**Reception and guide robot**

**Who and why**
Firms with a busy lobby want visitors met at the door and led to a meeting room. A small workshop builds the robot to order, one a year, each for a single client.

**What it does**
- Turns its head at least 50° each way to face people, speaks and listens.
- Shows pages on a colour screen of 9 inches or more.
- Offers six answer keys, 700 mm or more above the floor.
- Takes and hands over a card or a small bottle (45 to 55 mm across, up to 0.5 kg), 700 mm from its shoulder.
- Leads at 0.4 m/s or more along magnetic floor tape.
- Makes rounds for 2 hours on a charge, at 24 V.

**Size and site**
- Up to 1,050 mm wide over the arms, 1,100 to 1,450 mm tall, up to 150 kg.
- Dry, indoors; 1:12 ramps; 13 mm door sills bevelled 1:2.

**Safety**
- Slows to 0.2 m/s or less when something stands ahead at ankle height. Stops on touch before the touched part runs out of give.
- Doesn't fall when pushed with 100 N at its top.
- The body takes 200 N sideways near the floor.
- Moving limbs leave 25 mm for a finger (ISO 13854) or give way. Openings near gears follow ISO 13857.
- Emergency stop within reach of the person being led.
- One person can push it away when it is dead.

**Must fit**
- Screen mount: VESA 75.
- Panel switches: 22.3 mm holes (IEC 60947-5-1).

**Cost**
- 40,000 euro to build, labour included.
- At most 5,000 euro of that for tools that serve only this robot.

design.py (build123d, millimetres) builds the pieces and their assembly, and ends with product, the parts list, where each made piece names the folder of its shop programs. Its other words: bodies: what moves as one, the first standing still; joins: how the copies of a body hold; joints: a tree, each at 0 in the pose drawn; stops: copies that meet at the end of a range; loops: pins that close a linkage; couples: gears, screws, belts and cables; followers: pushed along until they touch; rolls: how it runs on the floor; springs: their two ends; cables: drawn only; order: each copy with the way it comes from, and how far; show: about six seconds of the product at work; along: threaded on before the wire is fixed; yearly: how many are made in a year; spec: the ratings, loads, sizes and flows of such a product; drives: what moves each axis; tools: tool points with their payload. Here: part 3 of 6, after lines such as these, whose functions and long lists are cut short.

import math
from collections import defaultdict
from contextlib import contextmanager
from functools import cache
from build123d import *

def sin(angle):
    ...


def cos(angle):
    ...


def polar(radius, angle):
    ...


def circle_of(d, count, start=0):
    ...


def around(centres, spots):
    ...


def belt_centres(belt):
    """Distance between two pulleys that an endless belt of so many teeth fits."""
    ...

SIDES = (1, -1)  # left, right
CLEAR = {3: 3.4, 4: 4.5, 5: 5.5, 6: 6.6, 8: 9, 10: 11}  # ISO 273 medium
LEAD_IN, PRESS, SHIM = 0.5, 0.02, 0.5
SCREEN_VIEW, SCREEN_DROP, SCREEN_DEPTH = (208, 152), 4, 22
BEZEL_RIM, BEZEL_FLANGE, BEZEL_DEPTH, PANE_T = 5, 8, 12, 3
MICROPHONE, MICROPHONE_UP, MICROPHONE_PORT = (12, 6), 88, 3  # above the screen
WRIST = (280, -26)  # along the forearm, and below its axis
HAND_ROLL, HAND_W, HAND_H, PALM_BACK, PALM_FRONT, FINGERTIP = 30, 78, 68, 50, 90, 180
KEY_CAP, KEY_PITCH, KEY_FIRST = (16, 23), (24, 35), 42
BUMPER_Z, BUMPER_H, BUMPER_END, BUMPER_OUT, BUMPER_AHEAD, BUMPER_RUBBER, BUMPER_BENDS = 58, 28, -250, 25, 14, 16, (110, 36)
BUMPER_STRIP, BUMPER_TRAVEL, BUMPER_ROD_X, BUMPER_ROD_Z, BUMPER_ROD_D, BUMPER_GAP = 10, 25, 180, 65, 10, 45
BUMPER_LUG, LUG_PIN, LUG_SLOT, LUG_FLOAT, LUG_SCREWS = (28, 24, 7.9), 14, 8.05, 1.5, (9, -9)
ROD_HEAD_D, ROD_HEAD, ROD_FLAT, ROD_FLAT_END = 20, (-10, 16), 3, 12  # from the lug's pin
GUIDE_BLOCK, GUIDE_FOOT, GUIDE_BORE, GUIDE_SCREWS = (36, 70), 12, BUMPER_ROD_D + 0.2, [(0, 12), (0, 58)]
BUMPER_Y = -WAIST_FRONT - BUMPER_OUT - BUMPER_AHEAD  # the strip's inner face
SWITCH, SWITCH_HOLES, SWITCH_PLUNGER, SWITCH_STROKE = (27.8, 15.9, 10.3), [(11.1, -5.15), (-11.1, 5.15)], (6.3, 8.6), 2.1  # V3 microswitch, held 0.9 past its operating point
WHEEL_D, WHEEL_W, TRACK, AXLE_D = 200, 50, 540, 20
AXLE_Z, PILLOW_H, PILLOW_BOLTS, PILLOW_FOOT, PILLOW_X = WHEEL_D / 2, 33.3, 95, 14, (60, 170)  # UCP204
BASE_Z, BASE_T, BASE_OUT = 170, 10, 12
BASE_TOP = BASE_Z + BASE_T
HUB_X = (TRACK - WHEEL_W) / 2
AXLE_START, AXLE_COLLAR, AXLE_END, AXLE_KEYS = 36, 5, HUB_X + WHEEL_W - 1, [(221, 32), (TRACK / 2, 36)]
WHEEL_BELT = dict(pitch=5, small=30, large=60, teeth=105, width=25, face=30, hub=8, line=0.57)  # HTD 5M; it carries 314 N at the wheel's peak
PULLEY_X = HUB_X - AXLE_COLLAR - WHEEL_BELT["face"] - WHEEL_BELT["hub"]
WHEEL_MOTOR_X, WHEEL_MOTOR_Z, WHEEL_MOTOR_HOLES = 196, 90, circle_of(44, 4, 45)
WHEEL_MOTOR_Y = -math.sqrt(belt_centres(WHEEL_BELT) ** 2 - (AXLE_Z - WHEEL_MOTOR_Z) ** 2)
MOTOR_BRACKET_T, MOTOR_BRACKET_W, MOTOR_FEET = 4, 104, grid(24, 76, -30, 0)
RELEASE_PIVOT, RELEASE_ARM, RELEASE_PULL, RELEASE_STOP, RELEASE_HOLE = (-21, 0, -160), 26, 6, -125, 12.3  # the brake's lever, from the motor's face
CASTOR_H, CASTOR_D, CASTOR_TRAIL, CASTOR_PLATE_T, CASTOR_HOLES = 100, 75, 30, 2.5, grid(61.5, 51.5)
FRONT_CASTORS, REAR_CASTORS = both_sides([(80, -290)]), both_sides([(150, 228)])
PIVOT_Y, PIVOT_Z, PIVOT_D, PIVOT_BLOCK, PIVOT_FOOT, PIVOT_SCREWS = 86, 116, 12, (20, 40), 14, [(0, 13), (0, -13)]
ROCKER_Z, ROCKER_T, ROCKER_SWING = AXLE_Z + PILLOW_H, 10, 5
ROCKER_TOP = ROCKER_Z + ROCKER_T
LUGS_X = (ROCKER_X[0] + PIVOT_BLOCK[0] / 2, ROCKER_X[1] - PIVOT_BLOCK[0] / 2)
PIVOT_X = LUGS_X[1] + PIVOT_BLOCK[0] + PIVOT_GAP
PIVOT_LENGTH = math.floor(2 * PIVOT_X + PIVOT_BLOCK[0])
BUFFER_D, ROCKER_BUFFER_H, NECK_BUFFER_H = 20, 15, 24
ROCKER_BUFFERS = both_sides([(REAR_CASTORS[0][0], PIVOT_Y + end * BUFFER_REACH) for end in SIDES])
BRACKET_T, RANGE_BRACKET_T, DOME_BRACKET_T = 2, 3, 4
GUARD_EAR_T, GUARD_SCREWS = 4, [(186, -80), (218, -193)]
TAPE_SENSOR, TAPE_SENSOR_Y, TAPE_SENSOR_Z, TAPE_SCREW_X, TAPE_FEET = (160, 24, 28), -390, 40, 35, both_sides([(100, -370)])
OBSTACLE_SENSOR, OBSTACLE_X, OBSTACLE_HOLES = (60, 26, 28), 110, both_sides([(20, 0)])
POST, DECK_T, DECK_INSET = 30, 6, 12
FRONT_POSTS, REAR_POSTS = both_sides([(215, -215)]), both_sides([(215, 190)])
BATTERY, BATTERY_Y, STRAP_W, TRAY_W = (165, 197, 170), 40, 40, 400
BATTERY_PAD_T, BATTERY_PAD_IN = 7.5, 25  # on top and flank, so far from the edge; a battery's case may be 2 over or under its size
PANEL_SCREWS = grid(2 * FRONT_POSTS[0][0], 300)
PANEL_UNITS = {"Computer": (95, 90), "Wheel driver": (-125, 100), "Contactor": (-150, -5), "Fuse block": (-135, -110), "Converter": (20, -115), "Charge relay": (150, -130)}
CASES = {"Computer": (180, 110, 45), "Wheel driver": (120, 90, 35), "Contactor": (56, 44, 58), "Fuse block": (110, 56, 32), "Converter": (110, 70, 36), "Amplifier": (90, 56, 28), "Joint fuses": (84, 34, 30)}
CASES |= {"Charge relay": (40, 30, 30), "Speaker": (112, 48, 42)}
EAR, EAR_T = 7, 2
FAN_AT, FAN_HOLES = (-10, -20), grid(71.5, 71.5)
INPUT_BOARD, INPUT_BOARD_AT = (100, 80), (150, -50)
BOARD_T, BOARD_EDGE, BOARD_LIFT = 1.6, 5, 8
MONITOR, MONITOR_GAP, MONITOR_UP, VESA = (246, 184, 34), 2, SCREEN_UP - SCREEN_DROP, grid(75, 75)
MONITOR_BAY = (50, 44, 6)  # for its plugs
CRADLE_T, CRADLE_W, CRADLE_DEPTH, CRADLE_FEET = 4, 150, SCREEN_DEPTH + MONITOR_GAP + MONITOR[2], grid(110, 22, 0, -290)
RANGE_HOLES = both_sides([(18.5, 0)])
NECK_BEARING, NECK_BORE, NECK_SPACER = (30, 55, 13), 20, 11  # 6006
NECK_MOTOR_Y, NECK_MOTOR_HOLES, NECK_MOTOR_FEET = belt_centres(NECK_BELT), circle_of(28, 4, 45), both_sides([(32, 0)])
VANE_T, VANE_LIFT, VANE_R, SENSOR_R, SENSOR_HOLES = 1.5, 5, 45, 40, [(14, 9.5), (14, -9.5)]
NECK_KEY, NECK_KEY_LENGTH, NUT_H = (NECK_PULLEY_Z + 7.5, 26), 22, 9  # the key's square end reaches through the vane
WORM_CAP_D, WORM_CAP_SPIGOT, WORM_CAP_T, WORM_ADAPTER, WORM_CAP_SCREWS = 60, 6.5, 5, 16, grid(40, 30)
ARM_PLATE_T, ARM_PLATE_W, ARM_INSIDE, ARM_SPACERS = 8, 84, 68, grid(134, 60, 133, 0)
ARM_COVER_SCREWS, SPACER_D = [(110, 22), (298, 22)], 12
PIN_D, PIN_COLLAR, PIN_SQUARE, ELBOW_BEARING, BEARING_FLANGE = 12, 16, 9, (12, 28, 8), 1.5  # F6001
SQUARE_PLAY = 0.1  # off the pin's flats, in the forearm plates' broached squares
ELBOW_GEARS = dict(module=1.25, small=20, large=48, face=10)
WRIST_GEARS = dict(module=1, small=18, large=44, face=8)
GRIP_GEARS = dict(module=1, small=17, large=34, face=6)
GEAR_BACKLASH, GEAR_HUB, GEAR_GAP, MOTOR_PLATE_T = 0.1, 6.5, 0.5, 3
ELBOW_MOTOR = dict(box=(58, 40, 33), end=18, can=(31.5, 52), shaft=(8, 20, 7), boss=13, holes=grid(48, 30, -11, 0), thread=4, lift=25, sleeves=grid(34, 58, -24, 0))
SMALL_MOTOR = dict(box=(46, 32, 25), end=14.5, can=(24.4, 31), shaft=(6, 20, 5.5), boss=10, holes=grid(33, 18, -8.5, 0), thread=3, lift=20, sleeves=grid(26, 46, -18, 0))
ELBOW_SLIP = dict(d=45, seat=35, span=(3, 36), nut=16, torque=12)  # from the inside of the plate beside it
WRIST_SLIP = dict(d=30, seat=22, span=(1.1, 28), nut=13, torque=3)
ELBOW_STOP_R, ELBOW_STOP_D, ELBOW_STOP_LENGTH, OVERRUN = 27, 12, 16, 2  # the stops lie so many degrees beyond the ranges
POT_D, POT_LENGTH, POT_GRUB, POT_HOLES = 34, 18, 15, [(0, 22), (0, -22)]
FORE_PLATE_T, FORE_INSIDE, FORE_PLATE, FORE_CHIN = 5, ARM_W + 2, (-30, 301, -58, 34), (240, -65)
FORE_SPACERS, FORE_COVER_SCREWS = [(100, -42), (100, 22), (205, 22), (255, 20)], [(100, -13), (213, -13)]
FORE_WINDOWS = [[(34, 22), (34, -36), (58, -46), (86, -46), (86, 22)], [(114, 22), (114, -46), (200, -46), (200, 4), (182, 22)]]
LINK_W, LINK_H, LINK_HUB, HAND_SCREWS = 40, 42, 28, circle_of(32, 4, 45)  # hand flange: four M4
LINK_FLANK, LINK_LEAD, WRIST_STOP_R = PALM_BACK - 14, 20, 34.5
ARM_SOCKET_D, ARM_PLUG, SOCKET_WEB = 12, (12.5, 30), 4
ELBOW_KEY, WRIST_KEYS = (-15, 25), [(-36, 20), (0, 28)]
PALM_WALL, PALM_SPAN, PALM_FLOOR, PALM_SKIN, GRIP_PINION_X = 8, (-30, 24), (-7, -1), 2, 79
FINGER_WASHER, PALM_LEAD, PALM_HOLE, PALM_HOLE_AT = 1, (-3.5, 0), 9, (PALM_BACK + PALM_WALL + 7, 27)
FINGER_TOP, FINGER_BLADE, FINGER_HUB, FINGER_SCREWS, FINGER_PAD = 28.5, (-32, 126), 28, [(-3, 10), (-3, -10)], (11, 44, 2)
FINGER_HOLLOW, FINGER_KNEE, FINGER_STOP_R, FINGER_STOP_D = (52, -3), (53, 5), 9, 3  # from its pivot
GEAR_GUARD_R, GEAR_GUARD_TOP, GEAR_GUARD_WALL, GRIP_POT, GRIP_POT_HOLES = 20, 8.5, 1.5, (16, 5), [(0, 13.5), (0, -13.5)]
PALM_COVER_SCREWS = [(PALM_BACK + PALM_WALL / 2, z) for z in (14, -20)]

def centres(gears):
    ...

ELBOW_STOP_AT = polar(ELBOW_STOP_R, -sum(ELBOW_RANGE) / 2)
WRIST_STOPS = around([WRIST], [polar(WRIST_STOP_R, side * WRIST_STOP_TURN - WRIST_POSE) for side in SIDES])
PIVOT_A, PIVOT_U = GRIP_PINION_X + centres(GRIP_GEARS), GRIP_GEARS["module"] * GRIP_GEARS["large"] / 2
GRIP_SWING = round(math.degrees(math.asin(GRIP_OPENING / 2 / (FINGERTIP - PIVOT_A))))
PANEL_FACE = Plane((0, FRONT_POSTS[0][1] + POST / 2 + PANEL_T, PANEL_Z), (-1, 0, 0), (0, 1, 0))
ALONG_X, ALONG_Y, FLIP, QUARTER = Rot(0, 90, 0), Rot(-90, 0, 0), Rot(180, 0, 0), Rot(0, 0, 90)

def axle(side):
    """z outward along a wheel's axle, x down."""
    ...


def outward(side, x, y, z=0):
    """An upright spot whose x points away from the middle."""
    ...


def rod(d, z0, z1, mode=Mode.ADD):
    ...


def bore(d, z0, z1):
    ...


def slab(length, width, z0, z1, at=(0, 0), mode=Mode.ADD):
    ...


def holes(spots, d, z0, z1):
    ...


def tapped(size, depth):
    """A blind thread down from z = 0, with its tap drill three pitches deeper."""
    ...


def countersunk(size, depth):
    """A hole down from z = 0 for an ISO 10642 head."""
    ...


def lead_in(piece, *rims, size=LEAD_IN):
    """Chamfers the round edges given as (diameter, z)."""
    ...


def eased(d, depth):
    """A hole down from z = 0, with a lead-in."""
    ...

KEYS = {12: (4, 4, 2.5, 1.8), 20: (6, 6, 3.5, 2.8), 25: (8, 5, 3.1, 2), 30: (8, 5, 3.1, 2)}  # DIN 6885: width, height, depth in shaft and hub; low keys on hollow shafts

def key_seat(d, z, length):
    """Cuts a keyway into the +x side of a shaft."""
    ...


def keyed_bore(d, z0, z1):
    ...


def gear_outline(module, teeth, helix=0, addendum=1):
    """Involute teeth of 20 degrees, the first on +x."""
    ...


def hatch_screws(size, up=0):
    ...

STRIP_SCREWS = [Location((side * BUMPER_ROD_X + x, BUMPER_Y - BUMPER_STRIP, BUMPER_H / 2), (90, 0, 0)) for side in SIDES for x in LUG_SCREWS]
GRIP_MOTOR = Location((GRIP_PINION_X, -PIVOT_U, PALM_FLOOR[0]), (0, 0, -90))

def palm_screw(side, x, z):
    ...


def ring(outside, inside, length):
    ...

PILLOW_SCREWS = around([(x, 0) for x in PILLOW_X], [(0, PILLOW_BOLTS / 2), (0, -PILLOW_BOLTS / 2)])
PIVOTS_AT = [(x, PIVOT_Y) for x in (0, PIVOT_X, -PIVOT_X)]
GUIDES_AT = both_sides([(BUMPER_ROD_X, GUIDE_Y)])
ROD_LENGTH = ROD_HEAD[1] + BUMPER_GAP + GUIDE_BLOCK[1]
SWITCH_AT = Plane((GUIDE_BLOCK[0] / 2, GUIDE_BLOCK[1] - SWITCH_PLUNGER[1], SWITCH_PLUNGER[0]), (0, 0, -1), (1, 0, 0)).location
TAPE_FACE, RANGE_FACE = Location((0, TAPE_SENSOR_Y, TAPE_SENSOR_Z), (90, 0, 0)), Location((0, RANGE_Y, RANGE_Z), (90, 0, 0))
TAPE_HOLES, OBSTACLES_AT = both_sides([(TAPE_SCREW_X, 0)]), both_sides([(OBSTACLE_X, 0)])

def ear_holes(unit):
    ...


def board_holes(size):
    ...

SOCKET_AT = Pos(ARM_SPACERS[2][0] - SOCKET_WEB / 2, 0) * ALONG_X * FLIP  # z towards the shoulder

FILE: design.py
def make_socket_holder():
    """It is threaded on the upper arm's top pillars, under the drum."""
    x, y = ARM_SPACERS[2]
    with BuildPart() as holder:
        slab(SOCKET_WEB, 2 * y, -14, 14, (x, 0))
        with Locations(*ARM_SPACERS[2:]):
            rod(SPACER_D + 5, 0.2 - ARM_INSIDE / 2, ARM_INSIDE / 2 - 0.2)
            bore(SPACER_D + 0.4, -ARM_INSIDE, ARM_INSIDE)
        holes([SOCKET_AT], ARM_SOCKET_D + 0.4, 0, -SOCKET_WEB)
    return holder.part


def motor_plate(motor, bevel=0):
    xs, ys = zip(*motor["holes"], *motor["sleeves"])
    with BuildPart() as plate:
        with BuildSketch() as outline:
            with Locations(((max(xs) + min(xs) - 1) / 2, 0)):
                Rectangle(max(xs) - min(xs) + 13, 2 * max(ys) + 13)
            if bevel:
                chamfer(outline.vertices().group_by(Axis.X)[-1], bevel)
            fillet(outline.vertices(), 5)
        extrude(amount=MOTOR_PLATE_T)
        bore(motor["boss"] + 0.3, 0, MOTOR_PLATE_T)
        holes(motor["holes"], CLEAR[motor["thread"]], 0, MOTOR_PLATE_T)
        holes(motor["sleeves"], CLEAR[4], 0, MOTOR_PLATE_T)
    return plate.part


def make_elbow_motor_plate():
    return motor_plate(ELBOW_MOTOR)


def make_wrist_motor_plate():
    return motor_plate(SMALL_MOTOR, 12)  # its bevel clears the wrist's stop


PINION_START = MOTOR_PLATE_T + GEAR_GAP
PINION_GRUB = Pos(0, 0, PINION_START + GEAR_HUB / 2) * ALONG_X
D_PLAY = 0.02


def d_hole(motor):
    """It fits the motor's shaft, whose flat is on +x."""
    d, _, over = motor["shaft"]
    with BuildSketch(mode=Mode.PRIVATE) as outline:
        Circle(d / 2 + D_PLAY)
        split(bisect_by=Plane.YZ.offset(over - d / 2 + D_PLAY), keep=Keep.BOTTOM)
    return outline.sketch


def pinion(gears, motor):
    """z runs from the motor's face. The shaft's flat drives it, and a set screw keeps it on."""
    teeth_start = PINION_START + GEAR_HUB
    with BuildPart() as gear:
        extrude(Pos(0, 0, teeth_start) * gear_outline(gears["module"], gears["small"]), gears["face"], dir=(0, 0, 1))
        rod(2.5 * motor["shaft"][0], PINION_START, teeth_start)
        extrude(d_hole(motor), teeth_start + gears["face"], mode=Mode.SUBTRACT)
        holes([PINION_GRUB], motor["thread"], 0, 2 * motor["shaft"][0])
    return gear.part


def make_elbow_pinion():
    return pinion(ELBOW_GEARS, ELBOW_MOTOR)


def make_wrist_pinion():
    return pinion(WRIST_GEARS, SMALL_MOTOR)


ELBOW_GEAR_START = ELBOW_MOTOR["lift"] - GEAR_GAP - GEAR_HUB - ELBOW_GEARS["face"]
WRIST_GEAR_START = SMALL_MOTOR["lift"] - GEAR_GAP - GEAR_HUB - WRIST_GEARS["face"]


def slipping_gear(gears, slip):
    """It is gripped between a slip hub's linings."""
    with BuildPart() as gear:
        extrude(gear_outline(gears["module"], gears["large"]), gears["face"], dir=(0, 0, 1))
        bore(slip["seat"] + 0.04, 0, gears["face"])
        lead_in(gear, (slip["seat"] + 0.04, 0), (slip["seat"] + 0.04, gears["face"]))
    return gear.part


def make_elbow_gear():
    return slipping_gear(ELBOW_GEARS, ELBOW_SLIP)


def make_wrist_gear():
    return slipping_gear(WRIST_GEARS, WRIST_SLIP)


PIN_END = FORE_INSIDE / 2 + FORE_PLATE_T - 0.2


def elbow_pin_blank():
    """Its long chamfers lead both the bearings and the squares in."""
    with BuildPart() as pin:
        rod(PIN_D - 0.01, -PIN_END, PIN_END)
        rod(PIN_COLLAR, ELBOW_SLIP["span"][1] - ARM_INSIDE / 2, ARM_INSIDE / 2 - POT_LENGTH)
        lead_in(pin, (PIN_D - 0.01, -PIN_END), (PIN_D - 0.01, PIN_END), size=(PIN_D - PIN_SQUARE) / 2 + 0.2)
        with Locations(Pos(0, 0, PIN_END), FLIP * Pos(0, 0, PIN_END)):
            tapped(5, 13)
    return pin.part


def make_elbow_pin():
    """The forearm's plates sit on its square ends."""
    with BuildPart() as pin:
        add(elbow_pin_blank())
        key_seat(PIN_D, *ELBOW_KEY)
        for end in (Location(), FLIP):
            with BuildSketch(Plane(end * Pos(0, 0, PIN_END))):
                Circle(PIN_D)
                Rectangle(PIN_SQUARE - SQUARE_PLAY, PIN_SQUARE - SQUARE_PLAY, mode=Mode.SUBTRACT)
            extrude(amount=FORE_INSIDE / 2 - PIN_END, mode=Mode.SUBTRACT)
    return pin.part


ELBOW_BEARING_END = ARM_INSIDE / 2 - BEARING_FLANGE + ELBOW_BEARING[2]


def make_elbow_spacer():
    """It leads a side push from the forearm's plate into the bearing's inner ring."""
    return ring(17, PIN_D + 0.1, FORE_INSIDE / 2 - ELBOW_BEARING_END - 0.05)


WRIST_MOTOR_AT = (WRIST[0] - centres(WRIST_GEARS), WRIST[1])


def make_forearm_plate():
    """All four are alike; the left pair leaves the wrist's holes empty."""
    back, front, low, high = FORE_PLATE
    with BuildPart() as plate:
        with BuildSketch() as outline:
            Polygon((back, -24), (50, low), (FORE_CHIN[0] - 16, low), FORE_CHIN, (front, FORE_CHIN[1]), (front, 14), (front - 20, high), (back, high), align=None)
            fillet(outline.vertices(), 12)
            for corners in FORE_WINDOWS:
                with BuildSketch(mode=Mode.SUBTRACT) as window:
                    Polygon(*corners, align=None)
                    fillet(window.vertices(), 8)
            Rectangle(PIN_SQUARE, PIN_SQUARE, mode=Mode.SUBTRACT)
        extrude(amount=FORE_PLATE_T)
        holes([(WRIST_MOTOR_AT[0] - 14, WRIST[1])], 28, 0, FORE_PLATE_T)
        holes([*FORE_SPACERS, *WRIST_STOPS, ELBOW_STOP_AT], CLEAR[5], 0, FORE_PLATE_T)
        holes(FORE_COVER_SCREWS + around([WRIST_MOTOR_AT], SMALL_MOTOR["sleeves"]), 4, 0, FORE_PLATE_T)
        holes(around([WRIST], POT_HOLES) + WRIST_GUARD_SCREWS, 3, 0, FORE_PLATE_T)
        with Locations(Pos(*WRIST, FORE_PLATE_T), Pos(WRIST) * FLIP):
            eased(PIN_D + 2 - PRESS, FORE_PLATE_T)
    return plate.part


def make_wrist_pin():
    with BuildPart() as pin:
        rod(PIN_D - 0.04, -PIN_END, PIN_END)
        rod(PIN_COLLAR, WRIST_SLIP["span"][1] - FORE_INSIDE / 2, -LINK_W / 2)
        lead_in(pin, (PIN_D - 0.04, -PIN_END), (PIN_D - 0.04, PIN_END))
        for z, length in WRIST_KEYS:
            key_seat(PIN_D, z, length)
    return pin.part


def make_wrist_spacer():
    return ring(PIN_COLLAR + 2, PIN_D + 0.1, FORE_INSIDE / 2 - POT_LENGTH - LINK_W / 2)


HAND_TURN = Rot(HAND_ROLL - 90, 0, 0)
HAND_FLANGE = Pos(PALM_BACK, 0) * ALONG_X


def make_wrist_link():
    with BuildPart() as link:
        with BuildSketch(Plane.XY.offset(-LINK_W / 2)):
            Circle(LINK_HUB / 2)
            Polygon((0, -LINK_HUB / 2), (LINK_FLANK, -LINK_H / 2), (PALM_BACK, -LINK_H / 2), (PALM_BACK, LINK_H / 2), (LINK_FLANK, LINK_H / 2), (0, LINK_HUB / 2), align=None)
        extrude(amount=LINK_W)
        keyed_bore(PIN_D, -LINK_W / 2, LINK_W / 2)
        holes([(LINK_LEAD, 0)], 13, -LINK_W / 2, LINK_W / 2)  # way for the gripper's lead
        with Locations(HAND_TURN * HAND_FLANGE):
            bore(12, 0, LINK_LEAD - PALM_BACK)
            with Locations(*HAND_SCREWS):
                tapped(4, 10)
    return link.part


WRIST_GUARD_TOP = WRIST_GEAR_START + WRIST_GEARS["face"] + GEAR_GAP + GEAR_GUARD_WALL  # from the inside of the forearm's plate
WRIST_GUARD_SCREWS = around([WRIST], [(-14, 23), (-5, -26.5)])


def make_wrist_guard():
    """It shuts the wrist's gears in, down to the forearm's plate; its collar ends just under the motor's plate."""
    gear_room, pinion_room = (WRIST_GEARS["module"] * (WRIST_GEARS[which] + 2) + 1 for which in ("large", "small"))
    foot = -FORE_INSIDE / 2
    top, collar = foot + WRIST_GUARD_TOP, foot + SMALL_MOTOR["lift"] - 2.5
    with BuildPart() as guard:
        for inset, mode in ((0, Mode.ADD), (GEAR_GUARD_WALL, Mode.SUBTRACT)):
            with BuildSketch(Plane.XY.offset(foot)):
                with Locations(WRIST):
                    Circle(gear_room / 2 + GEAR_GUARD_WALL - inset)
                with Locations(WRIST_MOTOR_AT):
                    Circle(pinion_room / 2 + GEAR_GUARD_WALL - inset)
            extrude(amount=top - inset - foot, mode=mode)
        with Locations(*WRIST_GUARD_SCREWS):
            rod(6.5, foot, top)
            bore(CLEAR[3], foot, top)
        with Locations(WRIST_MOTOR_AT):  # the pinion passes here
            rod(pinion_room + 2 * GEAR_GUARD_WALL, top - GEAR_GUARD_WALL, collar)
            bore(pinion_room, foot, collar)
        holes([WRIST], WRIST_SLIP["d"] + 2, foot, top)
    return guard.part


FINGER_PIVOTS = [(PIVOT_A, side * PIVOT_U) for side in SIDES]
FINGER_STOPS = [(PIVOT_A - FINGER_STOP_R * cos(GRIP_SWING / 2), side * (PIVOT_U - FINGER_STOP_R * sin(GRIP_SWING / 2))) for side in SIDES]
GRIP_POT_AT = (GRIP_PINION_X, -PIVOT_U)


def make_gear_guard():
    """It shuts the gripper's gears in, down to the palm's floor, and carries their potentiometer."""
    pinion_room = GRIP_GEARS["module"] * (GRIP_GEARS["small"] + 2) + 1
    with BuildPart() as guard:
        for inset, mode in ((0, Mode.ADD), (GEAR_GUARD_WALL, Mode.SUBTRACT)):
            with BuildSketch(Plane.XY.offset(PALM_FLOOR[1])):
                with Locations((PIVOT_A, 0)):
                    SlotCenterToCenter(2 * PIVOT_U, 2 * (GEAR_GUARD_R - inset), rotation=90)
                with Locations(GRIP_POT_AT):
                    Circle(pinion_room / 2 + GEAR_GUARD_WALL - inset)
            extrude(amount=GEAR_GUARD_TOP - inset - PALM_FLOOR[1], mode=mode)
        with Locations(*around([GRIP_POT_AT], GRIP_POT_HOLES)):
            rod(6.5, PALM_FLOOR[1], GEAR_GUARD_TOP)
            bore(CLEAR[3], PALM_FLOOR[1], GEAR_GUARD_TOP)
        holes(FINGER_PIVOTS, FINGER_HUB + 1, 0, GEAR_GUARD_TOP)
        holes([GRIP_POT_AT], SMALL_MOTOR["shaft"][0] + 1, 0, GEAR_GUARD_TOP)
    return guard.part


def make_palm():
    inside = HAND_W - 2 * PALM_SKIN
    with BuildPart() as palm:
        slab(PALM_WALL, inside, *PALM_SPAN, (PALM_BACK + PALM_WALL / 2, 0))
        with BuildSketch(Plane.XY.offset(PALM_FLOOR[0])) as floor:
            with Locations((PALM_BACK, 0)):
                Rectangle(PIVOT_A + GEAR_GUARD_R - PALM_BACK, inside, align=(Align.MIN, Align.CENTER))
            fillet(floor.vertices().group_by(Axis.X)[-1], GEAR_GUARD_R)
        extrude(amount=PALM_FLOOR[1] - PALM_FLOOR[0])
        holes(FINGER_PIVOTS, 5, *PALM_FLOOR)
        holes(around([GRIP_POT_AT], GRIP_POT_HOLES), 3, *PALM_FLOOR)
        with Locations(*[(*spot, PALM_FLOOR[1]) for spot in FINGER_STOPS]):
            eased(FINGER_STOP_D - PRESS, PALM_FLOOR[1] - PALM_FLOOR[0])
        with Locations(GRIP_MOTOR):
            bore(SMALL_MOTOR["boss"] + 0.5, 0, 7)
            with Locations(*[(*spot, PALM_FLOOR[1] - PALM_FLOOR[0]) for spot in SMALL_MOTOR["holes"]]):
                countersunk(3, 7)
        with Locations(HAND_FLANGE):
            holes(HAND_SCREWS, CLEAR[4], 0, PALM_WALL)
            holes([PALM_LEAD], 8, 0, PALM_WALL)
        holes([PALM_HOLE_AT], PALM_HOLE, *PALM_FLOOR)
        with Locations(*[palm_screw(side, *spot) * Pos(0, 0, -PALM_SKIN) for side in SIDES for spot in PALM_COVER_SCREWS]):
            tapped(3, 8)
    return palm.part


def make_grip_pinion():
    with BuildPart() as gear:
        extrude(gear_outline(GRIP_GEARS["module"], GRIP_GEARS["small"]), GRIP_GEARS["face"], dir=(0, 0, 1))
        extrude(d_hole(SMALL_MOTOR), GRIP_GEARS["face"], mode=Mode.SUBTRACT)
    return gear.part


def make_finger_gear():
    """Its teeth stand a quarter pitch round, so that two of them mesh."""
    with BuildPart() as gear:
        extrude(Rot(0, 0, 90 / GRIP_GEARS["large"]) * gear_outline(GRIP_GEARS["module"], GRIP_GEARS["large"]), GRIP_GEARS["face"], dir=(0, 0, 1))
        bore(6.02, 0, GRIP_GEARS["face"])
        holes(FINGER_SCREWS, 3, 0, GRIP_GEARS["face"])
        holes([(-FINGER_STOP_R, 0)], round(FINGER_STOP_D + 2 * FINGER_STOP_R * sin(GRIP_SWING / 2 + OVERRUN), 1), 0, GRIP_GEARS["face"])  # a pin in it ends the swing
    return gear.part


# ---- Bought pieces

CAP_HEADS = {3: (5.5, 2.5), 4: (7, 3), 5: (8.5, 4), 6: (10, 5), 8: (13, 6), 10: (16, 8)}  # ISO 4762: diameter, key
BUTTON_HEADS = {3: (5.7, 2), 4: (7.6, 2.5), 5: (9.5, 3), 6: (10.5, 4)}  # ISO 7380 and 10642: diameter, key


def hexagon(across, z0, z1, mode=Mode.ADD):
    with BuildSketch(Plane.XY.offset(z0), mode=Mode.PRIVATE) as outline:
        RegularPolygon(across / 2, 6, major_radius=False)
    extrude(outline.sketch.moved(Pos(0, 0, z0 - outline.sketch.center().Z)), z1 - z0, dir=(0, 0, 1), mode=mode)


def make_cap_screw(size, length):
    head, key = CAP_HEADS[size]
    with BuildPart() as screw:
        rod(head, 0, size)
        rod(size, 0, -length)
        hexagon(key, size / 2, size, Mode.SUBTRACT)
    return screw.part


def domed_head(d, height):
    with BuildSketch(Plane.XZ, mode=Mode.PRIVATE) as profile:
        with BuildLine():
            Polyline((0.25 * d, height), (0, height), (0, 0), (d / 2, 0), (d / 2, 0.2 * height))
            RadiusArc((0.25 * d, height), (d / 2, 0.2 * height), d / 2)
        make_face()
    revolve(Plane.XZ * profile.sketch_local, Axis.Z)


def make_button_screw(size, length):
    head, key = BUTTON_HEADS[size]
    with BuildPart() as screw:
        domed_head(head, 0.55 * size)
        rod(size, 0, -length)
        hexagon(key, 0.15 * size, size, Mode.SUBTRACT)
    return screw.part


def make_countersunk_screw(size, length):
    with BuildPart() as screw:
        Cone(0, 1.12 * size, 1.12 * size, align=(Align.CENTER, Align.CENTER, Align.MAX))
        rod(size, 0, -length)
        hexagon(BUTTON_HEADS[size][1], -0.45 * size, 0, Mode.SUBTRACT)
    return screw.part


def make_set_screw(size, length):
    with BuildPart() as screw:
        rod(size, 0, -length)
        lead_in(screw, (size, -length), size=0.12 * size)
        hexagon(size / 2, -0.4 * length, 0, Mode.SUBTRACT)
    return screw.part


def make_tapping_screw(size, length):
    with BuildPart() as screw:
        domed_head(1.9 * size, 0.83 * size)
        rod(size, 0, -length)
        lead_in(screw, (size, -length), size=0.4 * size)
        for across in ((size, 0.2 * size), (0.2 * size, size)):
            slab(*across, 0.35 * size, size, mode=Mode.SUBTRACT)
    return screw.part


def make_shoulder_screw(d, length, size, thread_length):
    """ISO 7379; its shoulder stands on z = 0."""
    with BuildPart() as screw:
        rod(size, 0, -thread_length)
        rod(d - 0.03, 0, length)
        rod(1.6 * d, length, length + 0.7 * d)
        hexagon(d / 2, length + 0.3 * d, length + 0.7 * d, Mode.SUBTRACT)
    return screw.part


def make_nut(size, across, height):
    with BuildPart() as nut:
        hexagon(across, 0, height)
        bore(size, 0, height)
    return nut.part


def make_lock_nut(size, across, height, collar):
    """ISO 7040; its nylon ring lies in the collar."""
    with BuildPart() as nut:
        hexagon(across, 0, height)
        rod(0.9 * across, 0, height + collar)
        bore(size, 0, height + collar)
    return nut.part


def make_ring_nut(size, outside, height):
    with BuildPart() as nut:
        rod(outside, 0, height)
        lead_in(nut, (outside, 0), size=min(3.5, (outside - size) / 2 - 3) if outside - size > 8 else 0.5)
        bore(size, 0, height)
        with PolarLocations(outside / 2, 4):
            slab(3, 5, 0, height, mode=Mode.SUBTRACT)
    return nut.part


def make_washer(inside, outside, thickness):
    with BuildPart() as washer:
        rod(outside, 0, thickness)
        bore(inside, 0, thickness)
    return washer.part


def make_insert():
    with BuildPart() as insert:
        rod(5, 0, -4)
        bore(4, 0, -4)
    return insert.part


def make_pin(d, length):
    with BuildPart() as pin:
        rod(d, 0, length)
        lead_in(pin, (d, 0), (d, length), size=0.1 * d)
    return pin.part


STANDOFFS = {3: (5.5, 6), 5: (8, 8)}  # across flats, length of each thread


def make_standoff(size, length):
    across, stud = STANDOFFS[size]
    with BuildPart() as standoff:
        hexagon(across, 0, length)
        rod(size, 0, -stud)
        bore(size, length, length - stud)
    return standoff.part


def make_key(d, length):
    width, height = KEYS[d][:2]
    with BuildPart() as key:
        with BuildSketch():
            SlotOverall(length - 0.2, width)
        extrude(amount=height)
    return key.part


def make_neck_key():
    """Form AB: one end round, the other square."""
    width, height = KEYS[NECK_BEARING[0]][:2]
    with BuildPart() as key:
        add(make_key(NECK_BEARING[0], NECK_KEY_LENGTH))
        slab(NECK_KEY_LENGTH / 2 - 0.1, width, 0, height, (NECK_KEY_LENGTH / 4 - 0.05, 0))
    return key.part


def make_pivot_shaft():
    with BuildPart() as shaft:
        rod(PIVOT_D - 0.03, -PIVOT_LENGTH / 2, PIVOT_LENGTH / 2)
        lead_in(shaft, *[(PIVOT_D - 0.03, end * PIVOT_LENGTH / 2) for end in SIDES])
        with Locations(Pos(0, 0, PIVOT_LENGTH / 2), FLIP * Pos(0, 0, PIVOT_LENGTH / 2)):
            tapped(6, 16)
    return shaft.part


def make_grease_nipple():
    with BuildPart() as nipple:
        rod(6, 0, -5.5)
        hexagon(7, 0, 3)
        rod(5, 0, 6)
        with Locations((0, 0, 7)):
            Sphere(3.25)
    return nipple.part


def race(bearing):
    return round(bearing[0] + 0.32 * (bearing[1] - bearing[0]), 1)


def make_inner_ring(bearing):
    return make_washer(bearing[0], race(bearing), bearing[2])


def make_outer_ring(bearing, flange=0):
    with BuildPart() as outer:
        rod(bearing[1], 0, bearing[2])
        lead_in(outer, (bearing[1], 0), (bearing[1], bearing[2]), size=0.3)
        if flange:
            rod(bearing[1] + 2.5, bearing[2] - flange, bearing[2])
        bore(race(bearing) + 0.2, 0, bearing[2])
    return outer.part


def make_bush(d, length):
    with BuildPart() as bush:
        rod(d + 2, 1, 1 - length)
        rod(d + 8, 0, 1)
        bore(d + 0.02, 1, 1 - length)
        lead_in(bush, (d + 2, 1 - length), (d + 0.02, 1 - length), (d + 0.02, 1), size=0.3)
    return bush.part


def make_grommet(hole, thickness):
    with BuildPart() as grommet:
        rod(hole + 1.2, 1, -thickness - 1)
        bore(hole + 1.2, 0, -thickness)
        rod(hole, 0, -thickness)
        bore(hole - 2.4, 1, -thickness - 1)
    return grommet.part


def make_slip_hub(slip, gear_start):
    """Its flange carries one lining."""
    start, end = slip["span"]
    with BuildPart() as hub:
        rod(slip["d"], start, gear_start)
        rod(slip["seat"], start, end)
        keyed_bore(PIN_D, 0, end)
    return hub.part


def make_slip_nut(slip):
    """The setting nut, with the disc springs, the pressure ring and the other lining."""
    with BuildPart() as nut:
        rod(slip["d"], 0, 5)
        rod(slip["d"] - 2, 0, slip["nut"])
        bore(slip["seat"], 0, slip["nut"])
        with PolarLocations(slip["d"] / 2 - 1, 4):
            slab(3, 5, slip["nut"] - 6, slip["nut"], mode=Mode.SUBTRACT)
    return nut.part

PILLOW_RING, PILLOW_GRUB = (28.2, -12.7, 18.3), 14


def make_pillow_block():
    """z along the axle, its foot towards -x."""
    foot = Location((-PILLOW_H, 0, 0), (0, 90, 0))
    with BuildPart() as block:
        rod(63, -10.5, 10.5)
        slab(PILLOW_H, 66, -10.5, 10.5, (-PILLOW_H / 2, 0))
        with BuildSketch(Plane(foot)):
            RectangleRounded(38, 127, 11)
            with Locations((0, PILLOW_BOLTS / 2), (0, -PILLOW_BOLTS / 2)):
                SlotOverall(18, 13, rotation=90, mode=Mode.SUBTRACT)
        extrude(amount=PILLOW_FOOT)
        bore(PILLOW_RING[0] + 0.2, -19, 19)
        for side in SIDES:
            bore(42, side * 8.5, side * 19)
    return block.part


def make_pillow_ring():
    with BuildPart() as inner:
        rod(*PILLOW_RING)
        bore(AXLE_D, *PILLOW_RING[1:])
        holes([Pos(0, 0, PILLOW_GRUB) * ALONG_X], 6, 0, AXLE_D)
    return inner.part


def make_wheel():
    with BuildPart() as wheel:
        rod(WHEEL_D, 0, WHEEL_W)
        fillet(wheel.edges().filter_by(GeomType.CIRCLE), 8)
        for z0, z1 in ((0, 19), (WHEEL_W - 19, WHEEL_W)):
            bore(WHEEL_D - 46, z0, z1)
        rod(50, 0, WHEEL_W)
        keyed_bore(AXLE_D, 0, WHEEL_W)
    return wheel.part


def pulley_d(belt, which):
    return belt[which] * belt["pitch"] / math.pi - 2 * belt["line"]


def make_pulley(belt, which, shaft, hub_d, grub=0):
    """HTD, with two flanges; its hub starts at z = 0."""
    outside, start, end = pulley_d(belt, which), belt["hub"], belt["hub"] + belt["face"]
    with BuildPart() as pulley:
        rod(outside, start, end)
        holes(circle_of(outside - 0.25 * belt["pitch"], belt[which]), 0.6 * belt["pitch"], start, end)
        rod(outside + 5, start, start + 1.2)
        rod(outside + 5, end - 1.2, end)
        rod(hub_d, 0, start)
        (keyed_bore if shaft in KEYS else bore)(shaft, 0, end)
        if grub:
            holes([Pos(0, 0, start / 2) * Rot(0, -90, 0)], grub, 0, hub_d)
    return pulley.part


def make_belt(belt):
    """The large pulley is at the origin, the small one on +x."""
    span, large, small = belt_centres(belt), pulley_d(belt, "large") / 2, pulley_d(belt, "small") / 2
    wrap = math.degrees(math.acos((large - small) / span))
    with BuildPart() as band:
        with BuildSketch():
            for grow, mode in ((0.36 * belt["pitch"], Mode.ADD), (0, Mode.SUBTRACT)):
                a, b = Vector(polar(large + grow, wrap)), Vector(span, 0) + Vector(polar(small + grow, wrap))
                with BuildLine():
                    ThreePointArc(a, (-large - grow, 0), (a.X, -a.Y))
                    Line((a.X, -a.Y), (b.X, -b.Y))
                    ThreePointArc((b.X, -b.Y), (span + small + grow, 0), b)
                    Line(b, a)
                make_face(mode=mode)
        extrude(amount=belt["width"] / 2, both=True)
    return band.part


# Round gearmotors: (diameter, length) of each part behind the face, pilot, shaft (diameter, length, size over its flat)
WHEEL_MOTOR = dict(parts=[(56, 62), (54, 84), (50, 28), (44, 16)], pilot=32, shaft=(12, 44, 11), holes=WHEEL_MOTOR_HOLES, thread=5)
NECK_MOTOR = dict(parts=[(36, 40), (35, 57), (32, 14)], pilot=20, shaft=(8, 27, 7), holes=NECK_MOTOR_HOLES, thread=3)
SHOULDER_MOTOR = dict(parts=[(WORM_CAP_D, WORM_CAP_T), (38, 36), (37, 70), (37, 28), (34, 18)], pilot=24.95, shaft=(8, 19, 7), holes=WORM_CAP_SCREWS, thread=0)
MOTOR_THREAD_DEPTH, SHAFT_INSIDE = 10, 8


def make_round_motor(motor):
    with BuildPart() as case:
        rod(motor["pilot"], 0, 2)
        z = 0
        for d, length in motor["parts"]:
            rod(d, z, z - length)
            z -= length
        bore(motor["shaft"][0] + 0.1, 2, -SHAFT_INSIDE)
        holes(motor["holes"], motor["thread"] or CLEAR[4], 0, -MOTOR_THREAD_DEPTH if motor["thread"] else -WORM_CAP_T)
    return case.part


RELEASE_CABLE = Pos(RELEASE_PIVOT) * Pos(-RELEASE_ARM, 0)


def make_wheel_motor():
    """The brake's lever stands in a slot on top, and the sheath of its cable ends on the post beside it."""
    x, _, z = RELEASE_PIVOT
    with BuildPart() as case:
        add(make_round_motor(WHEEL_MOTOR))
        slab(16, 12.2, z - 4, z + 4, (x - 4, 0), Mode.SUBTRACT)
        slab(RELEASE_ARM + 5, 12, RELEASE_STOP - 2, RELEASE_STOP + 2, (x - RELEASE_ARM / 2 - 2.5, 0))
        holes([(x - RELEASE_ARM, 0)], 5.2, RELEASE_STOP - 2, RELEASE_STOP + 2)
        with Locations(Pos(RELEASE_PIVOT) * ALONG_Y):
            rod(2, -7, 7)
    return case.part


def make_brake_lever():
    x, _, z = RELEASE_PIVOT
    with BuildPart() as lever:
        slab(RELEASE_ARM + 8, 12, z - 2, z + 2, (x - RELEASE_ARM / 2 - 1, 0))
        holes([Pos(RELEASE_PIVOT) * ALONG_Y], 2.1, -7, 7)
    return lever.part


RELEASE_DEPTH = 30


def make_release_barrel():
    with BuildPart() as barrel:
        rod(18, 0, 3)
        rod(12, 0, -RELEASE_DEPTH)
        bore(6.1, 3, -RELEASE_DEPTH)
    return barrel.part


def make_release_knob():
    with BuildPart() as knob:
        slab(44, 10, 12, 22)
        fillet(knob.edges(), 3)
        rod(10, 3, 12)
        rod(6, 3, 4 - RELEASE_DEPTH)
    return knob.part


def make_worm_motor(motor):
    """z along its output shaft; its can points to -x."""
    (length, width, height), (can, can_length) = motor["box"], motor["can"]
    with BuildPart() as case:
        slab(length, width, 0, -height, (motor["end"] - length / 2, 0))
        fillet(case.edges().filter_by(Axis.Z), 2)
        with Locations(Pos(motor["end"] - length, 0, -height / 2) * ALONG_X):
            rod(can, 0, -can_length)
        rod(motor["boss"], 0, 2)
        bore(motor["shaft"][0] + 0.1, 2, -SHAFT_INSIDE)
        holes(motor["holes"], motor["thread"], 0, -7)
    return case.part


def make_motor_shaft(motor, flat=1):
    """flat: the side of x that its flat is on."""
    d, length, over = motor["shaft"]
    with BuildPart() as shaft:
        rod(d, 0.1 - SHAFT_INSIDE, length)
        slab(d, d, 3, length, (flat * over, 0), Mode.SUBTRACT)
    return shaft.part


def make_wheel_motor_shaft():
    with BuildPart() as shaft:
        add(make_motor_shaft(WHEEL_MOTOR, -1))
        slab(4, 4, 10, 42, (5.5, 0))  # its key
    return shaft.part


CASTOR_AXLE = Location((0, CASTOR_TRAIL, CASTOR_D / 2 - CASTOR_H), (0, 90, 0))


def make_castor_plate():
    with BuildPart() as plate:
        with BuildSketch():
            RectangleRounded(77, 67, 6)
        extrude(amount=-CASTOR_PLATE_T)
        holes(CASTOR_HOLES, 8.4, 0, -CASTOR_PLATE_T)
        rod(46, -1, -7)
        rod(10, 0, -14.2)
        rod(16, -14.2, -17)
    return plate.part


def make_castor_fork():
    hub = CASTOR_AXLE.position
    with BuildPart() as fork:
        with BuildSketch(Plane.YZ):
            Polygon((-22, -11.5), (-22, -20), (hub.Y - 9, hub.Z - 6), (hub.Y + 10, hub.Z - 6), (hub.Y + 10, hub.Z + 6), (24, -11.5), align=None)
        extrude(amount=18.5, both=True)
        slab(32, 2 * CASTOR_D, -14, -CASTOR_H, mode=Mode.SUBTRACT)
        rod(50, -7.2, -14)
        bore(10.2, 0, -14)
        with Locations(CASTOR_AXLE):
            rod(8, -22, 22)
    return fork.part


def make_castor_wheel():
    with BuildPart() as wheel:
        rod(CASTOR_D, -12.5, 12.5)
        fillet(wheel.edges().filter_by(GeomType.CIRCLE), 4)
        rod(18, -15.8, 15.8)
        bore(8.2, -16, 16)
    return wheel.part


def make_bumper_switch():
    with BuildPart() as switch:
        slab(*SWITCH[:2], 0, SWITCH[2])
        slab(2.9, 6.2, 2.95, 7.35, (SWITCH_PLUNGER[0], SWITCH_PLUNGER[1] - 3), Mode.SUBTRACT)
        for y in (4.5, -1.5):
            slab(16, 0.5, 2.7, 7.5, (-SWITCH[0] / 2, y))
        holes(SWITCH_HOLES, 3.1, 0, SWITCH[2])
    return switch.part


def make_switch_plunger():
    """It is drawn held in by the flag."""
    with BuildPart() as plunger:
        slab(2.8, 6, 3, 7.3, (SWITCH_PLUNGER[0], SWITCH_PLUNGER[1] - 3))
    return plunger.part


def make_tape_sensor():
    with BuildPart() as sensor:
        slab(*TAPE_SENSOR[:2], 0, -TAPE_SENSOR[2])
        holes(TAPE_HOLES, 4, 0, -8)
    return sensor.part


def make_obstacle_sensor():
    with BuildPart() as sensor:
        slab(*OBSTACLE_SENSOR[:2], 0, OBSTACLE_SENSOR[2])
        fillet(sensor.edges().filter_by(Axis.Y).group_by(Axis.Z)[-1], 18)
        holes(OBSTACLE_HOLES, 4, 0, 8)
    return sensor.part


def make_range_sensor():
    with BuildPart() as sensor:
        slab(44.5, 7.5, 0, 1.5)
        slab(29.5, 13, 0, 11.5)
        with Locations((10, 0), (-8, 0)):
            rod(7, 0, 13.5)
        holes(RANGE_HOLES, 3.2, 0, 1.5)
    return sensor.part


def make_photo_sensor():
    with BuildPart() as sensor:
        slab(12, 26, 0, 3, (SENSOR_HOLES[0][0], 0))
        slab(24, 8, 0, 11, (8, 0))
        slab(22, 8, VANE_LIFT - 1.5, VANE_LIFT + VANE_T + 1.5, (-4, 0), Mode.SUBTRACT)
        holes(SENSOR_HOLES, 3.2, 0, 3)
    return sensor.part


def make_pot():
    with BuildPart() as pot:
        rod(POT_D, 2.5, 11.5)
        for _, y in POT_HOLES:
            slab(9, 10, 0, 4, (0, y - math.copysign(0.5, y)))
        bore(PIN_COLLAR + 0.2, 0, 12)
        holes(POT_HOLES, 3.2, 0, 4)
    return pot.part


def make_pot_rotor():
    with BuildPart() as rotor:
        rod(PIN_COLLAR, BEARING_FLANGE + 0.1, POT_LENGTH)
        rod(PIN_COLLAR + 4, 11.7, POT_LENGTH)
        rod(PIN_COLLAR + 1, BEARING_FLANGE + 0.1, 2.3)
        bore(PIN_D, 0, POT_LENGTH)
        holes([Pos(0, 0, POT_GRUB) * ALONG_X], 3, 0, PIN_D)
    return rotor.part


def make_grip_pot():
    d, height = GRIP_POT
    with BuildPart() as pot:
        rod(d, 0, height)
        slab(6, 2 * GRIP_POT_HOLES[0][1] + 6, 0, 2)
        holes(GRIP_POT_HOLES, 3.2, 0, 2)
        bore(9.2, 0, height)
    return pot.part


def make_grip_pot_rotor():
    with BuildPart() as rotor:
        rod(9, 0.2, GRIP_POT[1])
        extrude(d_hole(SMALL_MOTOR), GRIP_POT[1], mode=Mode.SUBTRACT)
    return rotor.part


def make_arm_socket():
    with BuildPart() as socket:
        rod(ARM_SOCKET_D + 3, 0, 2)
        rod(ARM_SOCKET_D, 0, -16)
        bore(9, 2, -6)
    return socket.part


def make_arm_plug():
    with BuildPart() as plug:
        rod(ARM_PLUG[0], 0, ARM_PLUG[1])
        rod(9, 0, -6)
        lead_in(plug, (ARM_PLUG[0], ARM_PLUG[1]), size=1)
    return plug.part


BATTERY_POLES = [(45, 70), (45, -70)]


def make_battery():
    with BuildPart() as battery:
        slab(*BATTERY[:2], 0, BATTERY[2])
        fillet(battery.edges().filter_by(Axis.Z) + battery.edges().group_by(Axis.Z)[-1], 4)
        with Locations(*BATTERY_POLES):
            rod(16, BATTERY[2], BATTERY[2] + 6)
    return battery.part


def make_battery_pad():
    """It is drawn as the strap squeezes it."""
    with BuildPart() as pad:
        slab(STRAP_W, STRAP_W, 0, BATTERY_PAD_T)
    return pad.part


def make_cased(unit):
    length, width, height = CASES[unit]
    with BuildPart() as case:
        slab(length, width, 0, height)
        chamfer(case.edges().group_by(Axis.Z)[-1], 2)
        slab(length + 4 * EAR, min(width, 30), 0, EAR_T)
        holes(ear_holes(unit), CLEAR[4], 0, EAR_T)
    return case.part


def make_fan():
    with BuildPart() as fan:
        with BuildSketch():
            RectangleRounded(80, 80, 4)
        extrude(amount=25)
        bore(76, 0, 25)
        rod(35, 0, 24)
        with Locations(*[Rot(0, 0, k * 360 / 7) * Pos(27, 0, 13) * Rot(35, 0, 0) for k in range(7)]):
            Box(20, 24, 1.2)
        slab(78, 4, 0, 3)
        holes(FAN_HOLES, 4.3, 0, 25)
    return fan.part


def make_monitor():
    with BuildPart() as monitor:
        slab(*MONITOR[:2], 0, MONITOR[2])
        slab(SCREEN_VIEW[0] + 4, SCREEN_VIEW[1] + 6, MONITOR[2] - 1, MONITOR[2], mode=Mode.SUBTRACT)
        slab(*MONITOR_BAY[:2], 0, MONITOR_BAY[2], mode=Mode.SUBTRACT)
        holes(VESA, 4, 0, 9)
    return monitor.part


def make_speaker():
    length, width, height = CASES["Speaker"]
    with BuildPart() as speaker:
        add(make_cased("Speaker"))
        with BuildSketch(Plane.XY.offset(height)):
            SlotOverall(length - 16, width - 14)
        extrude(amount=-8, taper=45, mode=Mode.SUBTRACT)
    return speaker.part


def make_speaker_gasket():
    """It is drawn as the bezel squeezes it."""
    length, width, height = CASES["Speaker"]
    with BuildPart() as gasket:
        slab(length - 4, width - 4, height, CRADLE_DEPTH - BEZEL_DEPTH)
        slab(length - 12, width - 12, height, CRADLE_DEPTH, mode=Mode.SUBTRACT)
    return gasket.part


def make_microphone():
    with BuildPart() as capsule:
        rod(MICROPHONE[0] - 0.1, 0, MICROPHONE[1])
        bore(MICROPHONE_PORT, MICROPHONE[1], MICROPHONE[1] - 1)
    return capsule.part


def make_buffer(height):
    with BuildPart() as buffer:
        rod(BUFFER_D, 0, height)
        rod(6, 0, -DECK_T)
    return buffer.part


SWITCH_DEPTH = 42


def make_stop_button():
    with BuildPart() as button:
        rod(40, 20, 39)
        fillet(button.edges().group_by(Axis.Z)[-1], 9)
        rod(18, 0, 20)
        rod(29.5, 0, 11)
        rod(22, 0, -12)
        rod(20, 0, -SWITCH_DEPTH)
    return button.part


def make_key_switch():
    with BuildPart() as switch:
        rod(30, 0, 9)
        lead_in(switch, (30, 9), size=1.5)
        rod(22, 0, -12)
        rod(20, 0, -SWITCH_DEPTH)
        slab(2, 8, 9, 3, mode=Mode.SUBTRACT)
    return switch.part


def make_charge_socket():
    """Its contacts are sleeves that lie sunk in the insulator."""
    with BuildPart() as socket:
        rod(20, -8.5, 13)
        rod(24, -2.5, 0)
        with Locations(*circle_of(11, 4, 45)):
            rod(2, -13.5, -8.5)
            bore(2.5, 13, 3)
    return socket.part


def make_socket_cap():
    with BuildPart() as cap:
        rod(24, 0, 9)
        lead_in(cap, (24, 9), size=1)
        bore(20, 0, 6)
    return cap.part


def make_push_button():
    with BuildPart() as button:
        rod(12, 0, 5)
        fillet(button.edges().group_by(Axis.Z)[-1], 2)
        rod(18, 0, 2)
        rod(16, 0, -12)
        rod(14, 0, -21)
    return button.part


def make_pad_key():
    with BuildPart() as key:
        slab(*KEY_CAP, 0, 6)
        chamfer(key.edges().group_by(Axis.Z)[-1], 1)
        rod(16, 0, -10)
        rod(14, 0, -22)
    return key.part


# ---- Places of all copies, written in the order of assembly

AT, BODIES, JOINS, BENCHES = defaultdict(list), defaultdict(list, frame=[]), [], [[]]
HAND = {1: "left", -1: "right"}
ABOVE, BELOW, FRONT, REAR, OUT = (0, 0, 1), (0, 0, -1), (0, -1, 0), (0, 1, 0), (1, 0, 0)


def point(spot, local=(0, 0, 0)):
    return [round(v, 3) + 0 for v in (spot * Pos(local)).position]


def heading(spot, way=ABOVE):
    return [round(v, 5) + 0 for v in (spot * Pos(way)).position - spot.position]


def on(frame, spots, z=0, turn=Location()):
    return [frame * Pos(*spot, z) * turn for spot in spots]


def level(z):
    return Pos(0, 0, z)


def place(name, spot, body):
    AT[name].append(spot)
    BODIES[body].append(f"{name}-{len(AT[name])}")
    return BODIES[body][-1]


def put(copies, way, travel, **more):
    BENCHES[-1].append({"put": copies, "from": way, "travel": travel, **more})


def fit(name, spots, body="frame", way=ABOVE, travel=60, join=None, **more):
    """Places copies and puts them on; way is where each comes from, in its own axes. Returns the last one."""
    steps = defaultdict(list)
    for spot in spots if isinstance(spots, list) else [spots]:
        copy = place(name, spot, body)
        steps[tuple(heading(spot, way))].append(copy)
        if join:
            JOINS.append([copy, *join])
    for direction, copies in steps.items():
        put(copies, list(direction), travel, **more)
    return copy


def fit_unit(parts, way=ABOVE, travel=60):
    """The parts of one bought unit, each (name, spot, body), go on together."""
    copies = [place(*part) for part in parts]
    put(copies, heading(parts[0][1], way), travel)
    return copies


def screws(name, spots, body="frame"):
    return fit(name, spots, body, travel=math.ceil(float(name.split("x")[-1])) + 2)


def bearing(size, spot, seat, housing_body, shaft_body, way=ABOVE, travel=40, pressed="outer"):
    """seat is the copy that the pressed ring sits in or on."""
    rings = fit_unit([(f"Bearing {size} outer", spot, housing_body), (f"Bearing {size} inner", spot, shaft_body)], way, travel)
    JOINS.append([rings[pressed == "inner"], seat, "press"])


def key(shaft, d, z, length, body):
    width, height, depth, _ = KEYS[d]
    fit(f"Key {width}x{height}x{length}", shaft * Pos(d / 2 - depth, 0, z) * ALONG_X, body, travel=10)


def grub(size, length, shaft, z, radius, body, turn=0):
    """A set screw whose tip bears at that radius."""
    screws(f"Set screw M{size}x{length}", shaft * Rot(0, 0, turn) * Pos(radius + length, 0, z) * ALONG_X, body)


@contextmanager
def bench(name, way, travel):
    """What is fitted inside is built aside, and then put on as one."""
    BENCHES.append([])
    yield
    steps = BENCHES.pop()
    BENCHES[-1].append({"group": name, "steps": steps})
    put([f"@{name}"], list(way), travel)


def board(name, size, frame, body="frame"):
    fit("Standoff M3x8", on(frame, board_holes(size)), body, travel=10)
    fit(name, frame * level(BOARD_LIFT), body)
    screws("Cap screw M3x6", on(frame, board_holes(size), BOARD_LIFT + BOARD_T), body)


def cased(unit, frame):
    fit(unit, frame)
    screws("Button screw M4x8", on(frame, ear_holes(unit), EAR_T))


def grommets(hole, spots, body="frame"):
    fit(f"Grommet {hole}", spots, body, travel=15)


def photo_sensor(spot):
    fit("Photo sensor", spot, way=OUT, travel=12)
    screws("Cap screw M3x8", on(spot, SENSOR_HOLES, 3))


def fit_belt(name, large, small, belt, body="frame"):
    origin = (large * level(belt["hub"] + belt["face"] / 2)).position
    run = Plane(origin, small.position - large.position, heading(large)).location
    BENCHES[-1].append({"put": [place(name, run, body)], "in_place": "wound"})


def inserts(face, size, up, shell):
    fit("Insert M4", on(face, hatch_screws(size, up)), travel=10, join=(shell, "press"))


def meshing(gears, bearing_angle, near=90):
    """The pinion's turn when it stands at bearing_angle from a gear whose first tooth is at 0."""
    pitch = 360 / gears["small"]
    turn = bearing_angle + 180 + pitch / 2 + bearing_angle * gears["large"] / gears["small"]
    return turn - round((turn - near) / pitch) * pitch


def wheel_motor(side):
    return axle(side) * Pos(AXLE_Z - WHEEL_MOTOR_Z, side * WHEEL_MOTOR_Y, WHEEL_MOTOR_X)


def on_side(side, spots):
    return [(side * x, y) for x, y in spots]


def build_wheel_drive(side):
    rocker, wheel, motor_body, shaft, motor = f"{HAND[side]} rocker", f"{HAND[side]} wheel", f"{HAND[side]} wheel motor", axle(side), wheel_motor(side)
    large, small = shaft * level(PULLEY_X), motor * level(PULLEY_X - WHEEL_MOTOR_X)
    with bench(f"{HAND[side]} axle", BELOW, 150):
        fit("Axle", shaft, wheel)
        key(shaft, AXLE_D, *AXLE_KEYS[0], wheel)
        fit("Axle pulley", large, wheel, BELOW, 210)
        grub(5, 10, large, WHEEL_BELT["hub"] / 2, AXLE_D / 2, wheel, 180)
        for x in PILLOW_X[::-1]:
            fit_unit([("Pillow block", shaft * level(x), rocker), ("Pillow block ring", shaft * level(x), wheel)], BELOW, x)
            grub(6, 6, shaft, x + PILLOW_GRUB, AXLE_D / 2, wheel)
    feet = on(level(ROCKER_Z - PILLOW_FOOT), on_side(side, PILLOW_SCREWS), turn=FLIP)
    fit("Foot washer", feet, rocker, travel=30)
    fit("Spring washer", [spot * level(4) for spot in feet], rocker, travel=30)
    screws("Cap screw M10x30", [spot * level(4 + 2.2) for spot in feet], rocker)
    bracket = outward(side, WHEEL_MOTOR_X, WHEEL_MOTOR_Y, WHEEL_MOTOR_Z)
    with bench(f"{HAND[side]} wheel drive", BELOW, 150):
        fit("Motor bracket", bracket, rocker)
        fit_unit([("Wheel motor", motor, rocker), ("Wheel motor shaft", motor, motor_body), ("Brake lever", motor, f"{HAND[side]} brake lever")], BELOW)
        screws("Cap screw M5x12", on(motor, WHEEL_MOTOR_HOLES, MOTOR_BRACKET_T), rocker)
        fit("Wheel motor pulley", small, motor_body)
        grub(4, 10, small, WHEEL_BELT["hub"] / 2, WHEEL_MOTOR["shaft"][2] - WHEEL_MOTOR["shaft"][0] / 2, motor_body, 180)
    screws("Cap screw M6x12", on(bracket, MOTOR_FEET, ROCKER_Z - MOTOR_BRACKET_T - WHEEL_MOTOR_Z, FLIP), rocker)
    fit_belt("Wheel belt", large, small, WHEEL_BELT, rocker)
    fit(f"{HAND[side].capitalize()} belt guard", Location(), rocker, BELOW, 110)
    screws("Cap screw M5x12", on(level(ROCKER_Z - GUARD_EAR_T), on_side(side, GUARD_SCREWS), turn=FLIP), rocker)


def build_wheel(side):
    wheel, shaft = f"{HAND[side]} wheel", axle(side)
    key(shaft, AXLE_D, *AXLE_KEYS[1], wheel)
    fit("Wheel", shaft * level(HUB_X), wheel, travel=120)
    fit("Axle washer", shaft * level(HUB_X + WHEEL_W), wheel)
    fit("Wedge washer", shaft * level(HUB_X + WHEEL_W + 4), wheel)
    screws("Cap screw M8x20", shaft * level(HUB_X + WHEEL_W + 4 + 2.5), wheel)


CASTORS = {f"{HAND[side]} rear castor": (spot, f"{HAND[side]} rocker") for side, spot in zip(SIDES, REAR_CASTORS)}
CASTORS |= {f"{HAND[side]} front castor": (spot, "frame") for side, spot in zip(SIDES, FRONT_CASTORS)}
PIVOT = Pos(0, PIVOT_Y, PIVOT_Z)


def castor(name, spacer, screw):
    spot, holder = CASTORS[name]
    top = Pos(*spot, CASTOR_H)
    fit(spacer, on(top, CASTOR_HOLES), holder, BELOW)
    fit_unit([("Castor plate", top, holder), ("Castor fork", top, name), ("Castor wheel", top * CASTOR_AXLE, f"{name} wheel")], BELOW)
    screws(screw, on(top, CASTOR_HOLES, -CASTOR_PLATE_T, FLIP), holder)


def build_rocker(side):
    rocker = f"{HAND[side]} rocker"
    fit("Rocker", level(ROCKER_Z + ROCKER_T / 2) * Rot(0, 90 - 90 * side, 0), rocker)
    for x, end in zip(LUGS_X, (-1, 1)):
        spot = PIVOT * outward(side * end, end * x, 0)
        with bench(f"{HAND[side]} lug {end + 1}", BELOW, 60):
            lug = fit("Rocker lug", spot, rocker)
            fit("Rocker bush", spot * ALONG_X * level(PIVOT_BLOCK[0] / 2), rocker, travel=25, join=(lug, "press"))
        screws("Cap screw M6x25", on(spot, PIVOT_SCREWS, ROCKER_TOP - PIVOT_Z), rocker)
    build_wheel_drive(side)
    castor(f"{HAND[side]} rear castor", "Castor spacer", "Cap screw M8x45")


def build_running_gear():
    fit("Rocker buffer", on(level(BASE_Z), ROCKER_BUFFERS, turn=FLIP), travel=15)
    with bench("running gear", BELOW, 200):
        fit("Pivot shaft", PIVOT * ALONG_X)
        fit("Pivot block", PIVOT, way=OUT, travel=PIVOT_X + 30)
        for side in SIDES:
            with bench(f"{HAND[side]} rocker", (side, 0, 0), PIVOT_X + 20):
                build_rocker(side)
            block = PIVOT * outward(side, PIVOT_X, 0)
            fit("Pivot block", block, way=OUT, travel=30)
            fit("Pivot washer", block * ALONG_X * level(PIVOT_BLOCK[0] / 2), travel=10)
            screws("Cap screw M6x12", block * ALONG_X * level(PIVOT_BLOCK[0] / 2 + 1.6))
    screws("Countersunk screw M6x25", on(level(BASE_TOP), around(PIVOTS_AT, PIVOT_SCREWS)))
    for side in SIDES:
        build_wheel(side)
        castor(f"{HAND[side]} front castor", "Castor pillar", "Cap screw M8x90")


OBSTACLE_FACES = on(TAPE_FACE, OBSTACLES_AT, BRACKET_T)
RODS = {f"{HAND[side]} bumper rod": Plane((side * BUMPER_ROD_X, BUMPER_Y + LUG_PIN, BUMPER_ROD_Z), ABOVE, REAR).location for side in SIDES}


def build_bumper():
    with bench("nose sensors", BELOW, 150):
        fit("Tape bracket", QUARTER)
        fit("Tape sensor", TAPE_FACE, way=BELOW)
        screws("Button screw M4x8", on(TAPE_FACE, TAPE_HOLES, BRACKET_T))
        fit("Obstacle sensor", OBSTACLE_FACES)
        screws("Button screw M4x8", on(TAPE_FACE, around(OBSTACLES_AT, OBSTACLE_HOLES), turn=FLIP))
    screws("Cap screw M5x10", on(level(BASE_Z - BRACKET_T), TAPE_FEET, turn=FLIP))
    with bench("bumper", FRONT, 200):
        strip = fit("Bumper strip", level(BUMPER_Z), "bumper")
        fit("Bumper lug", [Location((side * BUMPER_ROD_X, BUMPER_Y + LUG_PIN, BUMPER_Z + BUMPER_H / 2), (0, 90 - 90 * side, 0)) for side in SIDES], "bumper", REAR, 30)
        screws("Countersunk screw M4x20", [level(BUMPER_Z) * spot for spot in STRIP_SCREWS], "bumper")
        fit("Bumper rubber", level(BUMPER_Z), "bumper", FRONT, 200, (strip, "glue"))
        for side, (body, spot), at in zip(SIDES, RODS.items(), GUIDES_AT):
            block, end = Pos(*at, BUMPER_ROD_Z), spot * level(ROD_LENGTH) * QUARTER
            fit("Bumper rod", spot, body, travel=30)
            fit("Bumper pin", spot * ALONG_X * level(ROD_FLAT), body, travel=25)
            fit("Bumper spring", spot * level(ROD_HEAD[1]), body, travel=ROD_LENGTH)
            fit("Guide block", block, way=REAR, travel=80)
            fit_unit([("Bumper switch", block * SWITCH_AT, "frame"), ("Switch plunger", block * SWITCH_AT, f"{HAND[side]} plunger")], travel=15)
            screws("Cap screw M3x20", on(block * SWITCH_AT, SWITCH_HOLES, SWITCH[2]))
            fit("Bumper flag", end, body, travel=20)
            screws("Cap screw M4x12", end * level(BRACKET_T), body)
    screws("Cap screw M6x25", on(level(BASE_TOP), around(GUIDES_AT, GUIDE_SCREWS)))


def build_posts():
    panel = PANEL_FACE.location
    fit("Lower post", on(level(BASE_TOP), FRONT_POSTS))
    screws("Cap screw M8x25", on(level(BASE_Z), FRONT_POSTS, turn=FLIP))
    with bench("panel", REAR, 100):
        fit("Electronics panel", panel)
        for unit, at in PANEL_UNITS.items():
            cased(unit, panel * Pos(at))
        fit("Fan", panel * Pos(FAN_AT))
        screws("Cap screw M4x30", on(panel * Pos(FAN_AT), FAN_HOLES, 25))
        board("Input board", INPUT_BOARD, panel * Pos(INPUT_BOARD_AT))
    screws("Cap screw M5x16", on(panel, PANEL_SCREWS))
    fit("Lower post", on(level(BASE_TOP), REAR_POSTS))
    screws("Cap screw M8x25", on(level(BASE_Z), REAR_POSTS, turn=FLIP))


TRAY_AT = Pos(0, BATTERY_Y, BASE_TOP)
BATTERIES_AT = [TRAY_AT * outward(side, BATTERY[0] / 2, 0, BRACKET_T) for side in SIDES]
